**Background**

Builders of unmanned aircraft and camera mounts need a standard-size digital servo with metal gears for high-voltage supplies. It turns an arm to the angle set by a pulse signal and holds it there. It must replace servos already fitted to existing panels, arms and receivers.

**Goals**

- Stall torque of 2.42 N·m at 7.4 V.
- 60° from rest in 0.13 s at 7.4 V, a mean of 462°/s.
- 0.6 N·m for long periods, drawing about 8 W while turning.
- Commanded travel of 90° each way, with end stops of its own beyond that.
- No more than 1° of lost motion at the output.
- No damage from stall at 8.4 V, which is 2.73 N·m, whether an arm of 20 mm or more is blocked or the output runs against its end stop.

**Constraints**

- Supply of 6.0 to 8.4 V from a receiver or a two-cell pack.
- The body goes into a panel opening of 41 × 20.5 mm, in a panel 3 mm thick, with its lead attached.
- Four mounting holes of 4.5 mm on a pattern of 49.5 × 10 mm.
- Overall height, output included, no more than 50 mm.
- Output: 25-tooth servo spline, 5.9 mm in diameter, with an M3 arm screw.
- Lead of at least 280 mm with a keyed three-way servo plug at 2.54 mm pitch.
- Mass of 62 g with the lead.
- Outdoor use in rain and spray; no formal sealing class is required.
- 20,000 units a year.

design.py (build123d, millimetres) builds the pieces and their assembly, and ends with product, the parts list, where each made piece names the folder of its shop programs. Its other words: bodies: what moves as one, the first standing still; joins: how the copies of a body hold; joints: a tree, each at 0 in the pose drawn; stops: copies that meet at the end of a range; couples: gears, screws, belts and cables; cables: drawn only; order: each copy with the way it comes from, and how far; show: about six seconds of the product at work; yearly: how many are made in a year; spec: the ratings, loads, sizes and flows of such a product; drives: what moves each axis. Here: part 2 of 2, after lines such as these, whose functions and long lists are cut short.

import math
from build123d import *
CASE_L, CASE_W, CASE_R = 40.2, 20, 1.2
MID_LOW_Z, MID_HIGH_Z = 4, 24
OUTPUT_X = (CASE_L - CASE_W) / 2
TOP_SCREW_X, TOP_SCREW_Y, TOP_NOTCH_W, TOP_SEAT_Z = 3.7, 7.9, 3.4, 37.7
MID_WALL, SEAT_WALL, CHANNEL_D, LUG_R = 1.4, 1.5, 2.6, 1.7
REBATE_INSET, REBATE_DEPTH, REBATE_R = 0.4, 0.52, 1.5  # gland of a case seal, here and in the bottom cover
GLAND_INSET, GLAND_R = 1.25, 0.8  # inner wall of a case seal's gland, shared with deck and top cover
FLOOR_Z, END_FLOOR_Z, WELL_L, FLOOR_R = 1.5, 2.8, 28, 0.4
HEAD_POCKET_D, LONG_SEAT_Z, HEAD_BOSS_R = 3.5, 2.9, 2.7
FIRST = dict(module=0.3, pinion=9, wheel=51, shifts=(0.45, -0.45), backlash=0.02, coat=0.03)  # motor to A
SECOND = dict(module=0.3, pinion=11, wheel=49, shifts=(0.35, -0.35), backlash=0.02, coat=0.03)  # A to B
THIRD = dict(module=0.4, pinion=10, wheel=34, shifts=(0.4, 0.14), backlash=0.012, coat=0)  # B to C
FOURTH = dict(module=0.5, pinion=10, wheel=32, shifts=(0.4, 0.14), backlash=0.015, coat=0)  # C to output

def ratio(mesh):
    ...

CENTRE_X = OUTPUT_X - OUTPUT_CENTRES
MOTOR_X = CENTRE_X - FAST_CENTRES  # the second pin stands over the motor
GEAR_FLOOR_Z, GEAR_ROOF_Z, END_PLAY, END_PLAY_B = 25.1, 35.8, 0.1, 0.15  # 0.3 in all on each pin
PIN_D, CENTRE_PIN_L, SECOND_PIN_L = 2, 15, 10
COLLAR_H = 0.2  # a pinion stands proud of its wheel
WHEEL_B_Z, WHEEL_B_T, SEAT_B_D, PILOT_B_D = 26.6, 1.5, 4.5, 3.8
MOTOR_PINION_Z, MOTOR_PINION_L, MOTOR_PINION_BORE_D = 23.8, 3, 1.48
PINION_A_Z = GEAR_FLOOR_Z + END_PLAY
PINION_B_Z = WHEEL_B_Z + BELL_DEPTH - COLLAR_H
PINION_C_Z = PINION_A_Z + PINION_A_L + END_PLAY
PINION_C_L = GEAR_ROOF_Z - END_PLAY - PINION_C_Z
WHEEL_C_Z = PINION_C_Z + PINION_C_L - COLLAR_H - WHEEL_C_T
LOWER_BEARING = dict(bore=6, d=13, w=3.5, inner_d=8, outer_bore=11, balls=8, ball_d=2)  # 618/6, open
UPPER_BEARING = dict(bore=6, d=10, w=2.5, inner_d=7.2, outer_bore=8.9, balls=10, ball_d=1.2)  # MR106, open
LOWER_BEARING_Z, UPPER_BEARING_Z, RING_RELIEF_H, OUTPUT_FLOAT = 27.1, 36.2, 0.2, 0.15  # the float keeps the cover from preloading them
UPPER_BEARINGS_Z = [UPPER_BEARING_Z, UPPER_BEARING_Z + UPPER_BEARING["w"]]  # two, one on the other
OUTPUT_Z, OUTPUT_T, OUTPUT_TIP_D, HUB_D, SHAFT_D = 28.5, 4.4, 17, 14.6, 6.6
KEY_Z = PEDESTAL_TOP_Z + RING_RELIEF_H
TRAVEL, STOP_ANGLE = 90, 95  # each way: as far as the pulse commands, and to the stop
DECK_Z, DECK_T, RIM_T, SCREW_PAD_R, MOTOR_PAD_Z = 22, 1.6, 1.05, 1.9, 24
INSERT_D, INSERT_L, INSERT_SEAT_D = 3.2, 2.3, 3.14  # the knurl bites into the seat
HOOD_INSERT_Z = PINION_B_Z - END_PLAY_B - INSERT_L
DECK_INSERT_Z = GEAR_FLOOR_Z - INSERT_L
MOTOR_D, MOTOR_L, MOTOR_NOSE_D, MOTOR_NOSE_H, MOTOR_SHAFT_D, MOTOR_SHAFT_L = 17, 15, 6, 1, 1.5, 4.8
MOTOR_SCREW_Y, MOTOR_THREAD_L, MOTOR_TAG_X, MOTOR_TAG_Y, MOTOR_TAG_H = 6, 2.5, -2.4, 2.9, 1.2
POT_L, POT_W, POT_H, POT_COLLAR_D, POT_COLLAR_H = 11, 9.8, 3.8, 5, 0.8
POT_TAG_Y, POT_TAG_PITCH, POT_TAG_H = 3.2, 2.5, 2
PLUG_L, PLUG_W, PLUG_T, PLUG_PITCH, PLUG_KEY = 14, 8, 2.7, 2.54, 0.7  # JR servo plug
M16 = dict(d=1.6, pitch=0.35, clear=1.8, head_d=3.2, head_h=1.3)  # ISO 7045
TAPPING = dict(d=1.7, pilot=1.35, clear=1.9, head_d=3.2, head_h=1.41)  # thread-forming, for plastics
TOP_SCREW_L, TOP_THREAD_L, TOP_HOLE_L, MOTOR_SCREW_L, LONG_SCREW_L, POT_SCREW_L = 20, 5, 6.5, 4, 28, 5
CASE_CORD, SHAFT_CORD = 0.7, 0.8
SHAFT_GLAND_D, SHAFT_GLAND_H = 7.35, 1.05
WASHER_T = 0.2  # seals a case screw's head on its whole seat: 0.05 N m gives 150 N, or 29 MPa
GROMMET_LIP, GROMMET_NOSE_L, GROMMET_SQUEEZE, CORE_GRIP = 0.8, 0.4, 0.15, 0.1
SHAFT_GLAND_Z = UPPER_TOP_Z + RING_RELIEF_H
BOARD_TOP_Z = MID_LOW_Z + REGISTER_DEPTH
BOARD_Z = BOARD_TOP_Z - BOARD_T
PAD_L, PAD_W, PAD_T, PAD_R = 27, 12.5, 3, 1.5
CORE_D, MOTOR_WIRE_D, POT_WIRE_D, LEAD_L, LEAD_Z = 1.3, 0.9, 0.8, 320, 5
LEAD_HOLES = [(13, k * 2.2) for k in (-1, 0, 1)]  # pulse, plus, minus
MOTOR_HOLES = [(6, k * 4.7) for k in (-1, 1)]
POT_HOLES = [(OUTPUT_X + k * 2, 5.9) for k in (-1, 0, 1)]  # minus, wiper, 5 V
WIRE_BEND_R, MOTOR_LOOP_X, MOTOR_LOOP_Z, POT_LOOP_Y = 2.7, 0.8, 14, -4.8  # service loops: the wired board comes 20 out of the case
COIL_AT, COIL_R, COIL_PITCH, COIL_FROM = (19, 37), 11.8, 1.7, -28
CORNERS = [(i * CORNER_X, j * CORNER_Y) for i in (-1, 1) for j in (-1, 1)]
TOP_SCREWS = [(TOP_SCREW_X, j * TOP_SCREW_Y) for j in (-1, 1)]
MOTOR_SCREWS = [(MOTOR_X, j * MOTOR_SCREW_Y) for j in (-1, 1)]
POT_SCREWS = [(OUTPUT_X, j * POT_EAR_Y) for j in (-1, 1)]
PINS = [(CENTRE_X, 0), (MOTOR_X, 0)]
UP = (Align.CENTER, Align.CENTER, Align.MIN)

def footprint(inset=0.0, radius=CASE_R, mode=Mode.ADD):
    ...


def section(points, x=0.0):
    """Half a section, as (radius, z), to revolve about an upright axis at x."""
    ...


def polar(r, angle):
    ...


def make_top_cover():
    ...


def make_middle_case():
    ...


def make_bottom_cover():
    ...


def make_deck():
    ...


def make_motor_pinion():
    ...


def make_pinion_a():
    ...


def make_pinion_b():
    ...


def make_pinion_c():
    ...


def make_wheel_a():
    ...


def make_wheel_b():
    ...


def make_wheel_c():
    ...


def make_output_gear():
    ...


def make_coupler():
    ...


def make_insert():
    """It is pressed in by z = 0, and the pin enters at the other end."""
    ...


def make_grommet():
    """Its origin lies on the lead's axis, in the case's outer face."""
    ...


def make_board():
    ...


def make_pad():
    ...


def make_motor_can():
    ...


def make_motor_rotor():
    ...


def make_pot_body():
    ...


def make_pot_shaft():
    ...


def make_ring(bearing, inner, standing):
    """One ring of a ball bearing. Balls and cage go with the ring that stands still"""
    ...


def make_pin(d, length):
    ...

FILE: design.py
def make_screw(size, length):
    """Pan head with a cross recess; a thread-forming screw has a point."""
    r, head_r, head_h = size["d"] / 2, size["head_d"] / 2, size["head_h"]
    point_r, point_l = (0.2 * r, 1.6 * r) if "pilot" in size else (0.75 * r, 0.25 * r)
    with BuildPart() as recess:
        Cone(0.3 * r, 1.1 * r, 0.7 * head_h, align=(Align.CENTER, Align.CENTER, Align.MAX))
        with BuildSketch():
            Rectangle(2 * head_r, 0.55 * r)
            Rectangle(0.55 * r, 2 * head_r)
        extrude(amount=-head_h, mode=Mode.INTERSECT)
    with BuildPart() as screw:
        revolve(section([(0, -length), (point_r, -length), (r, point_l - length), (r, 0), (head_r, 0), (head_r, head_h), (0, head_h)]), axis=Axis.Z)
        fillet(screw.edges().group_by(Axis.Z)[-1], 0.55 * head_h)
        with Locations((0, 0, head_h)):
            add(recess.part, mode=Mode.SUBTRACT)
    return screw.part


def make_washer(screw):
    with BuildPart() as washer:
        Cylinder(screw["head_d"] / 2, WASHER_T, align=UP)
        Hole(screw["d"] / 2)
    return washer.part


def make_o_ring(bore, cord):
    with BuildPart() as ring:
        Torus((bore + cord) / 2, cord / 2)
    return ring.part


def make_case_seal():
    """An O-ring as it lies in its gland."""
    inset = (REBATE_INSET + GLAND_INSET) / 2
    with BuildSketch() as way:
        footprint(inset, (REBATE_R + GLAND_R) / 2)
    with BuildPart() as seal:
        with BuildSketch(Plane.YZ):
            with Locations((CASE_W / 2 - inset, 0)):
                Circle(CASE_CORD / 2)
        sweep(path=way.sketch.wire())
    return seal.part


def make_plug():
    """The wires enter at x = 0; two bevelled edges key it."""
    with BuildPart() as plug:
        Box(PLUG_L, PLUG_W, PLUG_T, align=(Align.MIN, Align.CENTER, Align.MIN))
        chamfer(plug.edges().filter_by(Axis.X).group_by(Axis.Z)[-1], PLUG_KEY)
        with Locations(*[(0, k * PLUG_PITCH, PLUG_T / 2) for k in (-1, 0, 1)]):
            with Locations((PLUG_L, 0, 0)):
                Box(12, 0.9, 0.9, mode=Mode.SUBTRACT)
            with Locations((PLUG_L / 2, 0, PLUG_T / 2)):
                Box(3, 1.4, 0.8, mode=Mode.SUBTRACT)
    return plug.part


def meshed(mesh, wheel_turn, toward):
    """The turn of a pinion that stands in direction toward from its wheel, tooth in gap."""
    phase = (toward - wheel_turn) * mesh["wheel"] / 360 % 1
    return toward + 180 - (0.5 - phase) * 360 / mesh["pinion"]


TURN_C = meshed(FOURTH, 0, 180)
TURN_B = meshed(THIRD, TURN_C, 180)
TURN_A = meshed(SECOND, TURN_B, 0)
TURN_MOTOR = meshed(FIRST, TURN_A, 180)

COIL_STEP, COIL_STEPS, LEAD_BEND_R, LEAD_TAIL = 45, 24, 4.2, 16
COIL_END = math.radians(COIL_FROM + COIL_STEP * COIL_STEPS)
COIL_END_R = COIL_R + COIL_PITCH * COIL_STEP * COIL_STEPS / 360
PLUG_WAY = Vector(*polar(1, COIL_END + math.pi / 2), 0)
PLUG_AT = Vector(*COIL_AT, 0) + Vector(*polar(COIL_END_R, COIL_END), 0) + PLUG_WAY * LEAD_TAIL


def in_case(way):
    return [["case", list(point), list(heading)] for point, heading in way]


def lead_core(k):
    """Core k = -1, 0 or 1. Its bare end is bent down into the board; it runs flat from there through the grommet, round the coil and into the plug."""
    nose_x, y, stack = CASE_L / 2 + GROMMET_LIP + GROMMET_NOSE_L, k * CORE_D, (1.5 - k) * CORE_D
    way = [((*LEAD_HOLES[k + 1], BOARD_TOP_Z + CORE_D / 2), (1, 0, 0)), ((CASE_L / 2 - MID_WALL - GROMMET_LIP, y, LEAD_Z), (1, 0, 0)), ((nose_x, y, LEAD_Z), (1, 0, 0))]
    high = 3 * CORE_D
    for turn in (math.pi / 4, math.pi / 2):  # it twists on edge as it bends, and rises to cross the coil
        r, rise = LEAD_BEND_R - y * math.cos(turn), (high + 1.5 * CORE_D - LEAD_Z - y) * math.sin(turn)
        way.append(((nose_x + r * math.sin(turn), LEAD_BEND_R - r * math.cos(turn), LEAD_Z + rise), (*polar(1, turn), rise / LEAD_BEND_R / math.tan(turn))))
    for step in range(COIL_STEPS + 1):
        angle, r = math.radians(COIL_FROM + step * COIL_STEP), COIL_R + COIL_PITCH * step * COIL_STEP / 360
        x, y = polar(r, angle)
        way.append(((COIL_AT[0] + x, COIL_AT[1] + y, stack + high * max(0, 1 - step / 4)), (*polar(1, angle + math.pi / 2), -high / 40 * (0 < step < 4))))
    way.append((tuple(PLUG_AT + Vector(-PLUG_WAY.Y, PLUG_WAY.X, 0) * k * PLUG_PITCH + Vector(0, 0, PLUG_T / 2)), tuple(PLUG_WAY)))
    return in_case(way)


def motor_wire(k):
    """37 long: out from under the motor, up in a loop beside its seat, and down into the board."""
    x, y = MOTOR_HOLES[k]
    tag_y, z = math.copysign(MOTOR_TAG_Y, y), DECK_Z - MOTOR_L - MOTOR_TAG_H / 2
    across = Vector(x - MOTOR_LOOP_X, y - tag_y, 0)
    crown = Vector(MOTOR_LOOP_X, tag_y, MOTOR_LOOP_Z + across.length / 2) + across / 2
    return in_case([((MOTOR_X + MOTOR_TAG_X, tag_y, z), (1, 0, 0)), ((MOTOR_LOOP_X - WIRE_BEND_R, tag_y, z), (1, 0, 0)), ((MOTOR_LOOP_X, tag_y, z + WIRE_BEND_R), (0, 0, 1)),
                    ((MOTOR_LOOP_X, tag_y, MOTOR_LOOP_Z), (0, 0, 1)), (crown, across.normalized()), ((x, y, MOTOR_LOOP_Z), (0, 0, -1)), ((x, y, BOARD_TOP_Z), (0, 0, -1))])


def pot_wire(k):
    """32 long: across under the potentiometer, back over the capacitor, and down into the board."""
    x, y = POT_HOLES[k + 1]
    tag_x, high = OUTPUT_X + k * POT_TAG_PITCH, DECK_Z - POT_H - POT_TAG_H
    low = high - 2 * WIRE_BEND_R
    return in_case([((tag_x, POT_TAG_Y, high), (0, -1, 0)), ((tag_x, POT_LOOP_Y, high), (0, -1, 0)), ((tag_x, POT_LOOP_Y - WIRE_BEND_R, high - WIRE_BEND_R), (0, 0, -1)),
                    ((tag_x, POT_LOOP_Y, low), (0, 1, 0)), ((x, y - WIRE_BEND_R, low), (0, 1, 0)), ((x, y, low - WIRE_BEND_R), (0, 0, -1)), ((x, y, BOARD_TOP_Z), (0, 0, -1))])


if __name__ == "__main__":
    insert, case_seal = make_insert(), make_case_seal()
    top_screw, motor_screw = make_screw(M16, TOP_SCREW_L), make_screw(M16, MOTOR_SCREW_L)
    long_screw, pot_screw = make_screw(TAPPING, LONG_SCREW_L), make_screw(TAPPING, POT_SCREW_L)
    top_washer, long_washer = make_washer(M16), make_washer(TAPPING)
    upper_inner, upper_outer = make_ring(UPPER_BEARING, inner=True, standing=False), make_ring(UPPER_BEARING, inner=False, standing=True)
    over = (180, 0, 0)
    assembly = Compound(children=[
        Location((0, 0, MID_LOW_Z)) * make_middle_case(),  # Middle case-1
        Location((0, 0, MID_HIGH_Z)) * make_top_cover(),  # Top cover-1
        Location((0, 0, 0)) * make_bottom_cover(),  # Bottom cover-1
        Location((0, 0, DECK_Z)) * make_deck(),  # Gear deck-1
        *[Location((x, y, z)) * insert for (x, y), z in zip(PINS, (DECK_INSERT_Z, HOOD_INSERT_Z))],  # Pin insert
        *[Location((x, y, GEAR_ROOF_Z + INSERT_L), over) * insert for x, y in PINS],  # Pin insert
        Location((CENTRE_X, 0, DECK_INSERT_Z)) * make_pin(PIN_D, CENTRE_PIN_L),  # Centre pin-1
        Location((MOTOR_X, 0, HOOD_INSERT_Z)) * make_pin(PIN_D, SECOND_PIN_L),  # Second pin-1
        Location((MOTOR_X, 0, DECK_Z)) * make_motor_can(),  # Motor can-1
        Location((MOTOR_X, 0, DECK_Z)) * make_motor_rotor(),  # Motor rotor-1
        Location((MOTOR_X, 0, MOTOR_PINION_Z), (0, 0, TURN_MOTOR)) * make_motor_pinion(),  # Motor pinion-1
        Location((CENTRE_X, 0, PINION_A_Z), (0, 0, TURN_A)) * make_pinion_a(),  # Pinion A-1
        Location((CENTRE_X, 0, PINION_A_Z + COLLAR_H), (0, 0, TURN_A)) * make_wheel_a(),  # Wheel A-1
        Location((MOTOR_X, 0, PINION_B_Z), (0, 0, TURN_B)) * make_pinion_b(),  # Pinion B-1
        Location((MOTOR_X, 0, WHEEL_B_Z), (0, 0, TURN_B)) * make_wheel_b(),  # Wheel B-1
        Location((CENTRE_X, 0, PINION_C_Z + PINION_C_L), (180, 0, -TURN_C)) * make_pinion_c(),  # Pinion C-1
        Location((CENTRE_X, 0, WHEEL_C_Z), (0, 0, TURN_C)) * make_wheel_c(),  # Wheel C-1
        Location((OUTPUT_X, 0, LOWER_BEARING_Z)) * make_output_gear(),  # Output gear-1
        Location((OUTPUT_X, 0, KEY_Z)) * make_coupler(),  # Sensor coupler-1
        Location((OUTPUT_X, 0, LOWER_BEARING_Z)) * make_ring(LOWER_BEARING, inner=True, standing=True),  # Lower bearing inner ring-1
        Location((OUTPUT_X, 0, LOWER_BEARING_Z)) * make_ring(LOWER_BEARING, inner=False, standing=False),  # Lower bearing outer ring-1
        *[Location((OUTPUT_X, 0, z)) * upper_inner for z in UPPER_BEARINGS_Z],  # Bearing inner ring
        *[Location((OUTPUT_X, 0, z)) * upper_outer for z in UPPER_BEARINGS_Z],  # Bearing outer ring
        Location((OUTPUT_X, 0, DECK_Z)) * make_pot_body(),  # Potentiometer body-1
        Location((OUTPUT_X, 0, DECK_Z)) * make_pot_shaft(),  # Potentiometer shaft-1
        Location((0, 0, BOARD_Z)) * make_board(),  # Control board-1
        Location((0, 0, (FLOOR_Z + BOARD_Z - PAD_T) / 2)) * make_pad(),  # Board pad-1
        Location((CASE_L / 2, 0, LEAD_Z)) * make_grommet(),  # Lead grommet-1
        Location(PLUG_AT, (0, 0, math.degrees(COIL_END) + 90)) * make_plug(),  # Plug-1
        *[Location((0, 0, z)) * case_seal for z in (MID_LOW_Z - REBATE_DEPTH / 2, MID_HIGH_Z - REBATE_DEPTH / 2)],  # Case seal
        Location((OUTPUT_X, 0, SHAFT_GLAND_Z + SHAFT_GLAND_H - SHAFT_CORD / 2)) * make_o_ring(5.9, SHAFT_CORD),  # Shaft seal-1
        *[Location((x, y, TOP_SEAT_Z)) * top_washer for x, y in TOP_SCREWS],  # Top screw seal
        *[Location((x, y, LONG_SEAT_Z), over) * long_washer for x, y in CORNERS],  # Long screw seal
        *[Location((x, y, TOP_SEAT_Z + WASHER_T)) * top_screw for x, y in TOP_SCREWS],  # Top screw
        *[Location((x, y, LONG_SEAT_Z - WASHER_T), over) * long_screw for x, y in CORNERS],  # Long screw
        *[Location((x, y, MOTOR_PAD_Z)) * motor_screw for x, y in MOTOR_SCREWS],  # Motor screw
        *[Location((x, y, DECK_Z - POT_H), over) * pot_screw for x, y in POT_SCREWS],  # Sensor screw
    ])


def copies(name, count):
    return [f"{name}-{k + 1}" for k in range(count)]


def spindle(name, x, z, **more):
    return {"name": name, "type": "hinge", "on": "case", "moves": name, "at": [x, 0, z], "axis": [0, 0, 1], **more}


def put(names, way, travel):
    return {"put": [names] if isinstance(names, str) else names, "from": [0, 0, way], "travel": travel}


def sealed_screws(name, count, way):
    """Each screw takes its washer, which its thread keeps captive, and is then driven."""
    return [step for screw, washer in zip(copies(name, count), copies(f"{name} seal", count))
            for step in ({"group": screw.lower(), "steps": [{"put": [screw]}, put(washer, -way, 30)]}, put(f"@{screw.lower()}", way, 35))]


MOTOR = "coreless DC motor 17 x 15, shaft 1.5, 7.4 V, 23900 rpm, stall 12.95 mN m at 4.4 A"
POT = "servo potentiometer 5 kOhm linear, 220 deg, with two ears and a D shaft"
BEARING, LARGE_BEARING = "ball bearing MR106 open, 6 x 10 x 2.5, greased", "ball bearing 618/6 open, 6 x 13 x 3.5, static rating 440 N, greased"
BLACK, RUBBER, HARD_COAT = "#26272a plastic", "black rubber", "#5f6062 anodised aluminium"

product = {
    "name": "Standard digital high-voltage servo, 24 kg cm",
    "yearly": 20000,
    "pieces": {
        "Top cover": {"folder": "top_cover", "material": "PA6-GF30", "finish": BLACK},
        "Middle case": {"folder": "middle_case", "material": "aluminium 6063-T6", "finish": "#c05a26 anodised aluminium"},
        "Bottom cover": {"folder": "bottom_cover", "material": "PA6-GF30", "finish": BLACK},
        "Gear deck": {"folder": "deck", "material": "PA6-GF30", "finish": BLACK},
        "Pin insert": {"folder": "insert", "material": "brass C360", "finish": "brass"},
        "Motor pinion": {"folder": "motor_pinion", "material": "brass C360", "finish": "brass"},
        "Pinion A": {"folder": "pinion_a", "material": "alloy steel 42CrMo4", "finish": "steel"},
        "Pinion B": {"folder": "pinion_b", "material": "alloy steel 42CrMo4", "finish": "steel"},
        "Pinion C": {"folder": "pinion_c", "material": "alloy steel 42CrMo4", "finish": "steel"},
        "Wheel A": {"folder": "wheel_a", "material": "aluminium 7075-T6", "finish": HARD_COAT},
        "Wheel B": {"folder": "wheel_b", "material": "aluminium 7075-T6", "finish": HARD_COAT},
        "Wheel C": {"folder": "wheel_c", "material": "alloy steel 42CrMo4", "finish": "steel"},
        "Output gear": {"folder": "output_gear", "material": "case-hardening steel 16MnCr5", "finish": "nickel"},
        "Sensor coupler": {"folder": "coupler", "material": "acetal (POM)", "finish": "white plastic"},
        "Lead grommet": {"folder": "grommet", "material": "rubber NBR", "finish": RUBBER},
        "Board pad": {"folder": "pad", "material": "foam", "finish": "dark grey foam"},
        "Control board": {"folder": "board", "material": "FR4", "finish": "green plastic"},
        "Motor can": {"bought": MOTOR, "material": "steel, nickel plated", "finish": "nickel", "grams": 16.7,
                      "threads": [{"male": False, "d": M16["d"], "pitch": M16["pitch"], "from": [0, y, 0], "to": [0, y, -MOTOR_THREAD_L]} for _, y in MOTOR_SCREWS]},
        "Motor rotor": {"bought": MOTOR, "material": "stainless steel", "finish": "steel", "grams": 0.3},
        "Potentiometer body": {"bought": POT, "material": "pbt, glass-filled", "finish": "#2f6b45 plastic", "grams": 1.3},
        "Potentiometer shaft": {"bought": POT, "material": "stainless steel", "finish": "steel", "grams": 0.7},
        "Bearing inner ring": {"bought": BEARING, "material": "bearing steel", "finish": "steel", "grams": 0.2},
        "Bearing outer ring": {"bought": BEARING, "material": "bearing steel", "finish": "steel", "grams": 0.4},
        "Lower bearing inner ring": {"bought": LARGE_BEARING, "material": "bearing steel", "finish": "steel", "grams": 0.9},
        "Lower bearing outer ring": {"bought": LARGE_BEARING, "material": "bearing steel", "finish": "steel", "grams": 0.95},
        "Centre pin": {"bought": "hardened dowel pin 2 m6 x 15, steel", "material": "hardened steel, 60 HRC", "finish": "ground steel", "grams": 0.37},
        "Second pin": {"bought": "hardened dowel pin 2 m6 x 10, steel, ISO 8734", "material": "hardened steel, 60 HRC", "finish": "ground steel", "grams": 0.25},
        "Plug": {"bought": f"JR servo plug for supply and signal, 8.4 V, 3 contacts at 2.54, crimped on a 22 AWG lead {LEAD_L} long", "material": "pa6", "finish": "black plastic", "grams": 0.6},
        "Case seal": {"bought": "O-ring 34 x 0.7 NBR, stretched into its gland", "material": "rubber NBR", "finish": RUBBER, "grams": 0.05},
        "Shaft seal": {"bought": "ORING 5.9x0.8", "finish": RUBBER},
        "Top screw seal": {"bought": "sealing washer 1.6 x 3.2 x 0.2, nylon, self-retaining", "material": "pa6", "finish": "black plastic", "grams": 0.002},
        "Long screw seal": {"bought": "sealing washer 1.7 x 3.2 x 0.2, nylon, self-retaining", "material": "pa6", "finish": "black plastic", "grams": 0.002},
        # Top and motor screws go into metal, and are set with threadlocker
        "Top screw": {"bought": "pan head machine screw M1.6 x 20, cross recess", "material": "steel", "finish": "blackened steel", "grams": 0.38,
                      "threads": [{"male": True, "d": M16["d"], "pitch": M16["pitch"], "from": [0, 0, 0], "to": [0, 0, -TOP_SCREW_L]}]},
        "Motor screw": {"bought": "ISO7045 M1.6x4"},
        "Long screw": {"bought": "TAPPING 1.7x28", "finish": "blackened steel"},
        "Sensor screw": {"bought": "TAPPING 1.7x5"},
    },
    "bodies": {
        "case": ["Middle case-1"],
        "output": ["Output gear-1", "Sensor coupler-1", "Potentiometer shaft-1", "Lower bearing outer ring-1", *copies("Bearing inner ring", 2)],
        "gear C": ["Pinion C-1", "Wheel C-1"],
        "gear B": ["Pinion B-1", "Wheel B-1"],
        "gear A": ["Pinion A-1", "Wheel A-1"],
        "rotor": ["Motor rotor-1", "Motor pinion-1"],
    },
    "joins": [
        *[[f"Pinion {k}-1", f"Wheel {k}-1", "press"] for k in "ABC"],
        ["Motor rotor-1", "Motor pinion-1", "press"],
        *[[f"Pin insert-{k + 1}", host, "press"] for k, host in enumerate(2 * ["Gear deck-1"] + 2 * ["Top cover-1"])],
        ["Sensor coupler-1", "Output gear-1", "press"],
        ["Potentiometer shaft-1", "Sensor coupler-1", "press"],
        ["Gear deck-1", "Lower bearing inner ring-1", "press"],  # the output gear slips over its outer ring, and the load carries that round
        *[[ring, "Top cover-1", "press"] for ring in copies("Bearing outer ring", 2)],  # their inner rings slip onto the journal likewise
    ],
    "joints": [
        spindle("output", OUTPUT_X, OUTPUT_Z, range=[-STOP_ANGLE, STOP_ANGLE]),
        spindle("gear C", CENTRE_X, PINION_C_Z),
        spindle("gear B", MOTOR_X, PINION_B_Z),
        spindle("gear A", CENTRE_X, PINION_A_Z),
        spindle("rotor", MOTOR_X, DECK_Z),
    ],
    "stops": [{"joint": "output", "at": end, "between": ["Output gear-1", "Top cover-1"]} for end in (-STOP_ANGLE, STOP_ANGLE)],
    "couples": [
        {"follows": "gear C", "drive": "output", "ratio": -ratio(FOURTH), "between": ["Pinion C-1", "Output gear-1"]},
        {"follows": "gear B", "drive": "gear C", "ratio": -ratio(THIRD), "between": ["Pinion B-1", "Wheel C-1"]},
        {"follows": "gear A", "drive": "gear B", "ratio": -ratio(SECOND), "between": ["Pinion A-1", "Wheel B-1"]},
        {"follows": "rotor", "drive": "gear A", "ratio": -ratio(FIRST), "between": ["Motor pinion-1", "Wheel A-1"]},
    ],
    # 275:1. At 7.4 V, 12.95 mN m at 91% a stage gives 2.44 N m; 23900 rpm gives 522 deg/s, so 60 deg from rest take 0.13 s, 462 deg/s in the mean
    "drives": [{"joint": "output", "by": ["Motor can-1", "Motor rotor-1"], "rated": 0.6, "peak": 2.42, "speed": 462, "brake": False}],
    # Rails: VBAT, 6.0 to 8.4 V from the receiver by the red and brown cores, 4.9 A at stall; +5V from regulator U2, 10 mA.
    # Motor: H-bridge Q1 to Q4 (over 15 A), its high side switched by gate driver U3, by the two motor wires. Potentiometer: +5V and the converter input of U1, by three wires.
    # Command: pulses of 500 to 2500 us on the orange core, into U1. No brake, fan or stop button: cutting VBAT stops it.
    # Temperature: thermistor RT1, 10 kOhm, on a copper land of its own under a lug of the middle case, into U1.
    # U1 is to keep the output 5 deg short of each stop, and to cut the current back after 0.6 s of stall and at 65 deg C on RT1; its program is left out
    "cables": [
        *[{"d": CORE_D, "finish": finish, "through": lead_core(k)} for k, finish in ((-1, "orange plastic"), (0, "red plastic"), (1, "#5a3420 plastic"))],
        *[{"d": MOTOR_WIRE_D, "finish": finish, "through": motor_wire(k)} for k, finish in enumerate(("black plastic", "red plastic"))],
        *[{"d": POT_WIRE_D, "finish": finish, "through": pot_wire(k)} for k, finish in ((-1, "black plastic"), (0, "white plastic"), (1, "red plastic"))],
    ],
    "order": [
        {"group": "motor", "steps": [{"put": ["Motor can-1", "Motor rotor-1"]}, put("Motor pinion-1", 1, 5)]},
        {"group": "gear A", "steps": [{"put": ["Wheel A-1"]}, put("Pinion A-1", 1, 4)]},
        {"group": "deck", "steps": [
            {"put": ["Gear deck-1"]}, put(copies("Pin insert", 2), 1, 10),
            put(["Lower bearing inner ring-1", "Lower bearing outer ring-1"], 1, 6),  # pressed by its inner ring
            put(["Potentiometer body-1", "Potentiometer shaft-1"], -1, 16), put(copies("Sensor screw", 2), -1, 10),
            {"put": ["@gear A"], "from": [0, 1, 0], "travel": 18}, put(["Centre pin-1", "Second pin-1"], 1, 14),
            put("@motor", -1, 12), put(copies("Motor screw", 2), 1, 18)]},
        {"group": "gear B", "steps": [{"put": ["Wheel B-1"]}, put("Pinion B-1", 1, 5)]},
        {"group": "gear C", "steps": [{"put": ["Pinion C-1"]}, put("Wheel C-1", 1, 5)]},
        {"group": "output", "steps": [{"put": ["Output gear-1"]}, put("Sensor coupler-1", -1, 7)]},
        {"group": "top", "steps": [
            {"put": ["Top cover-1"]}, put(["Pin insert-3", "Pin insert-4"], -1, 16), put("Shaft seal-1", -1, 21),
            *[put([f"Bearing inner ring-{k}", f"Bearing outer ring-{k}"], -1, 19) for k in (2, 1)],  # the deeper one first, each pressed by its outer ring
            put("Case seal-2", -1, 4)]},
        {"group": "bottom", "steps": [  # the lead, in its grommet, is soldered to the board beforehand
            {"put": ["Bottom cover-1"]}, put("Board pad-1", 1, 6), put("Case seal-1", 1, 4), put("Control board-1", 1, 6), put("Lead grommet-1", 1, 6)]},
        {"put": ["Middle case-1"]},
        put("@deck", 1, 22),
        put("@gear B", 1, 14),  # pins and bores are greased as the gears go on
        put("@output", 1, 12),
        put("@gear C", 1, 18),  # then 0.1 g of synthetic gear grease with PTFE, NLGI 2, goes on the four meshes and the shaft seal
        put("@top", 1, 27),  # the greased shaft seal rides up the lead-ins of spline and journal
        *sealed_screws("Top screw", 2, 1),
        put("@bottom", -1, 8),  # the five wires are soldered to the board beside the case, and their loops fold in as it closes
        *sealed_screws("Long screw", 4, -1),
        put("Plug-1", 1, 10),  # it comes crimped on the lead, and goes in with the grommet
    ],
    "show": [
        {"move": {"output": TRAVEL}, "seconds": 1.2},
        {"move": {"output": -TRAVEL}, "seconds": 2},
        {"move": {"output": TRAVEL / 2}, "seconds": 1.6},
        {"move": {"output": 0}, "seconds": 1},
    ],
    "spec": {"grams": 62, "volts": 7.4, "watts": 8, "mates": [["Output gear-1", "M3"]], "loads": [{"joint": "output", "newton_metres": 2.73}]},
}
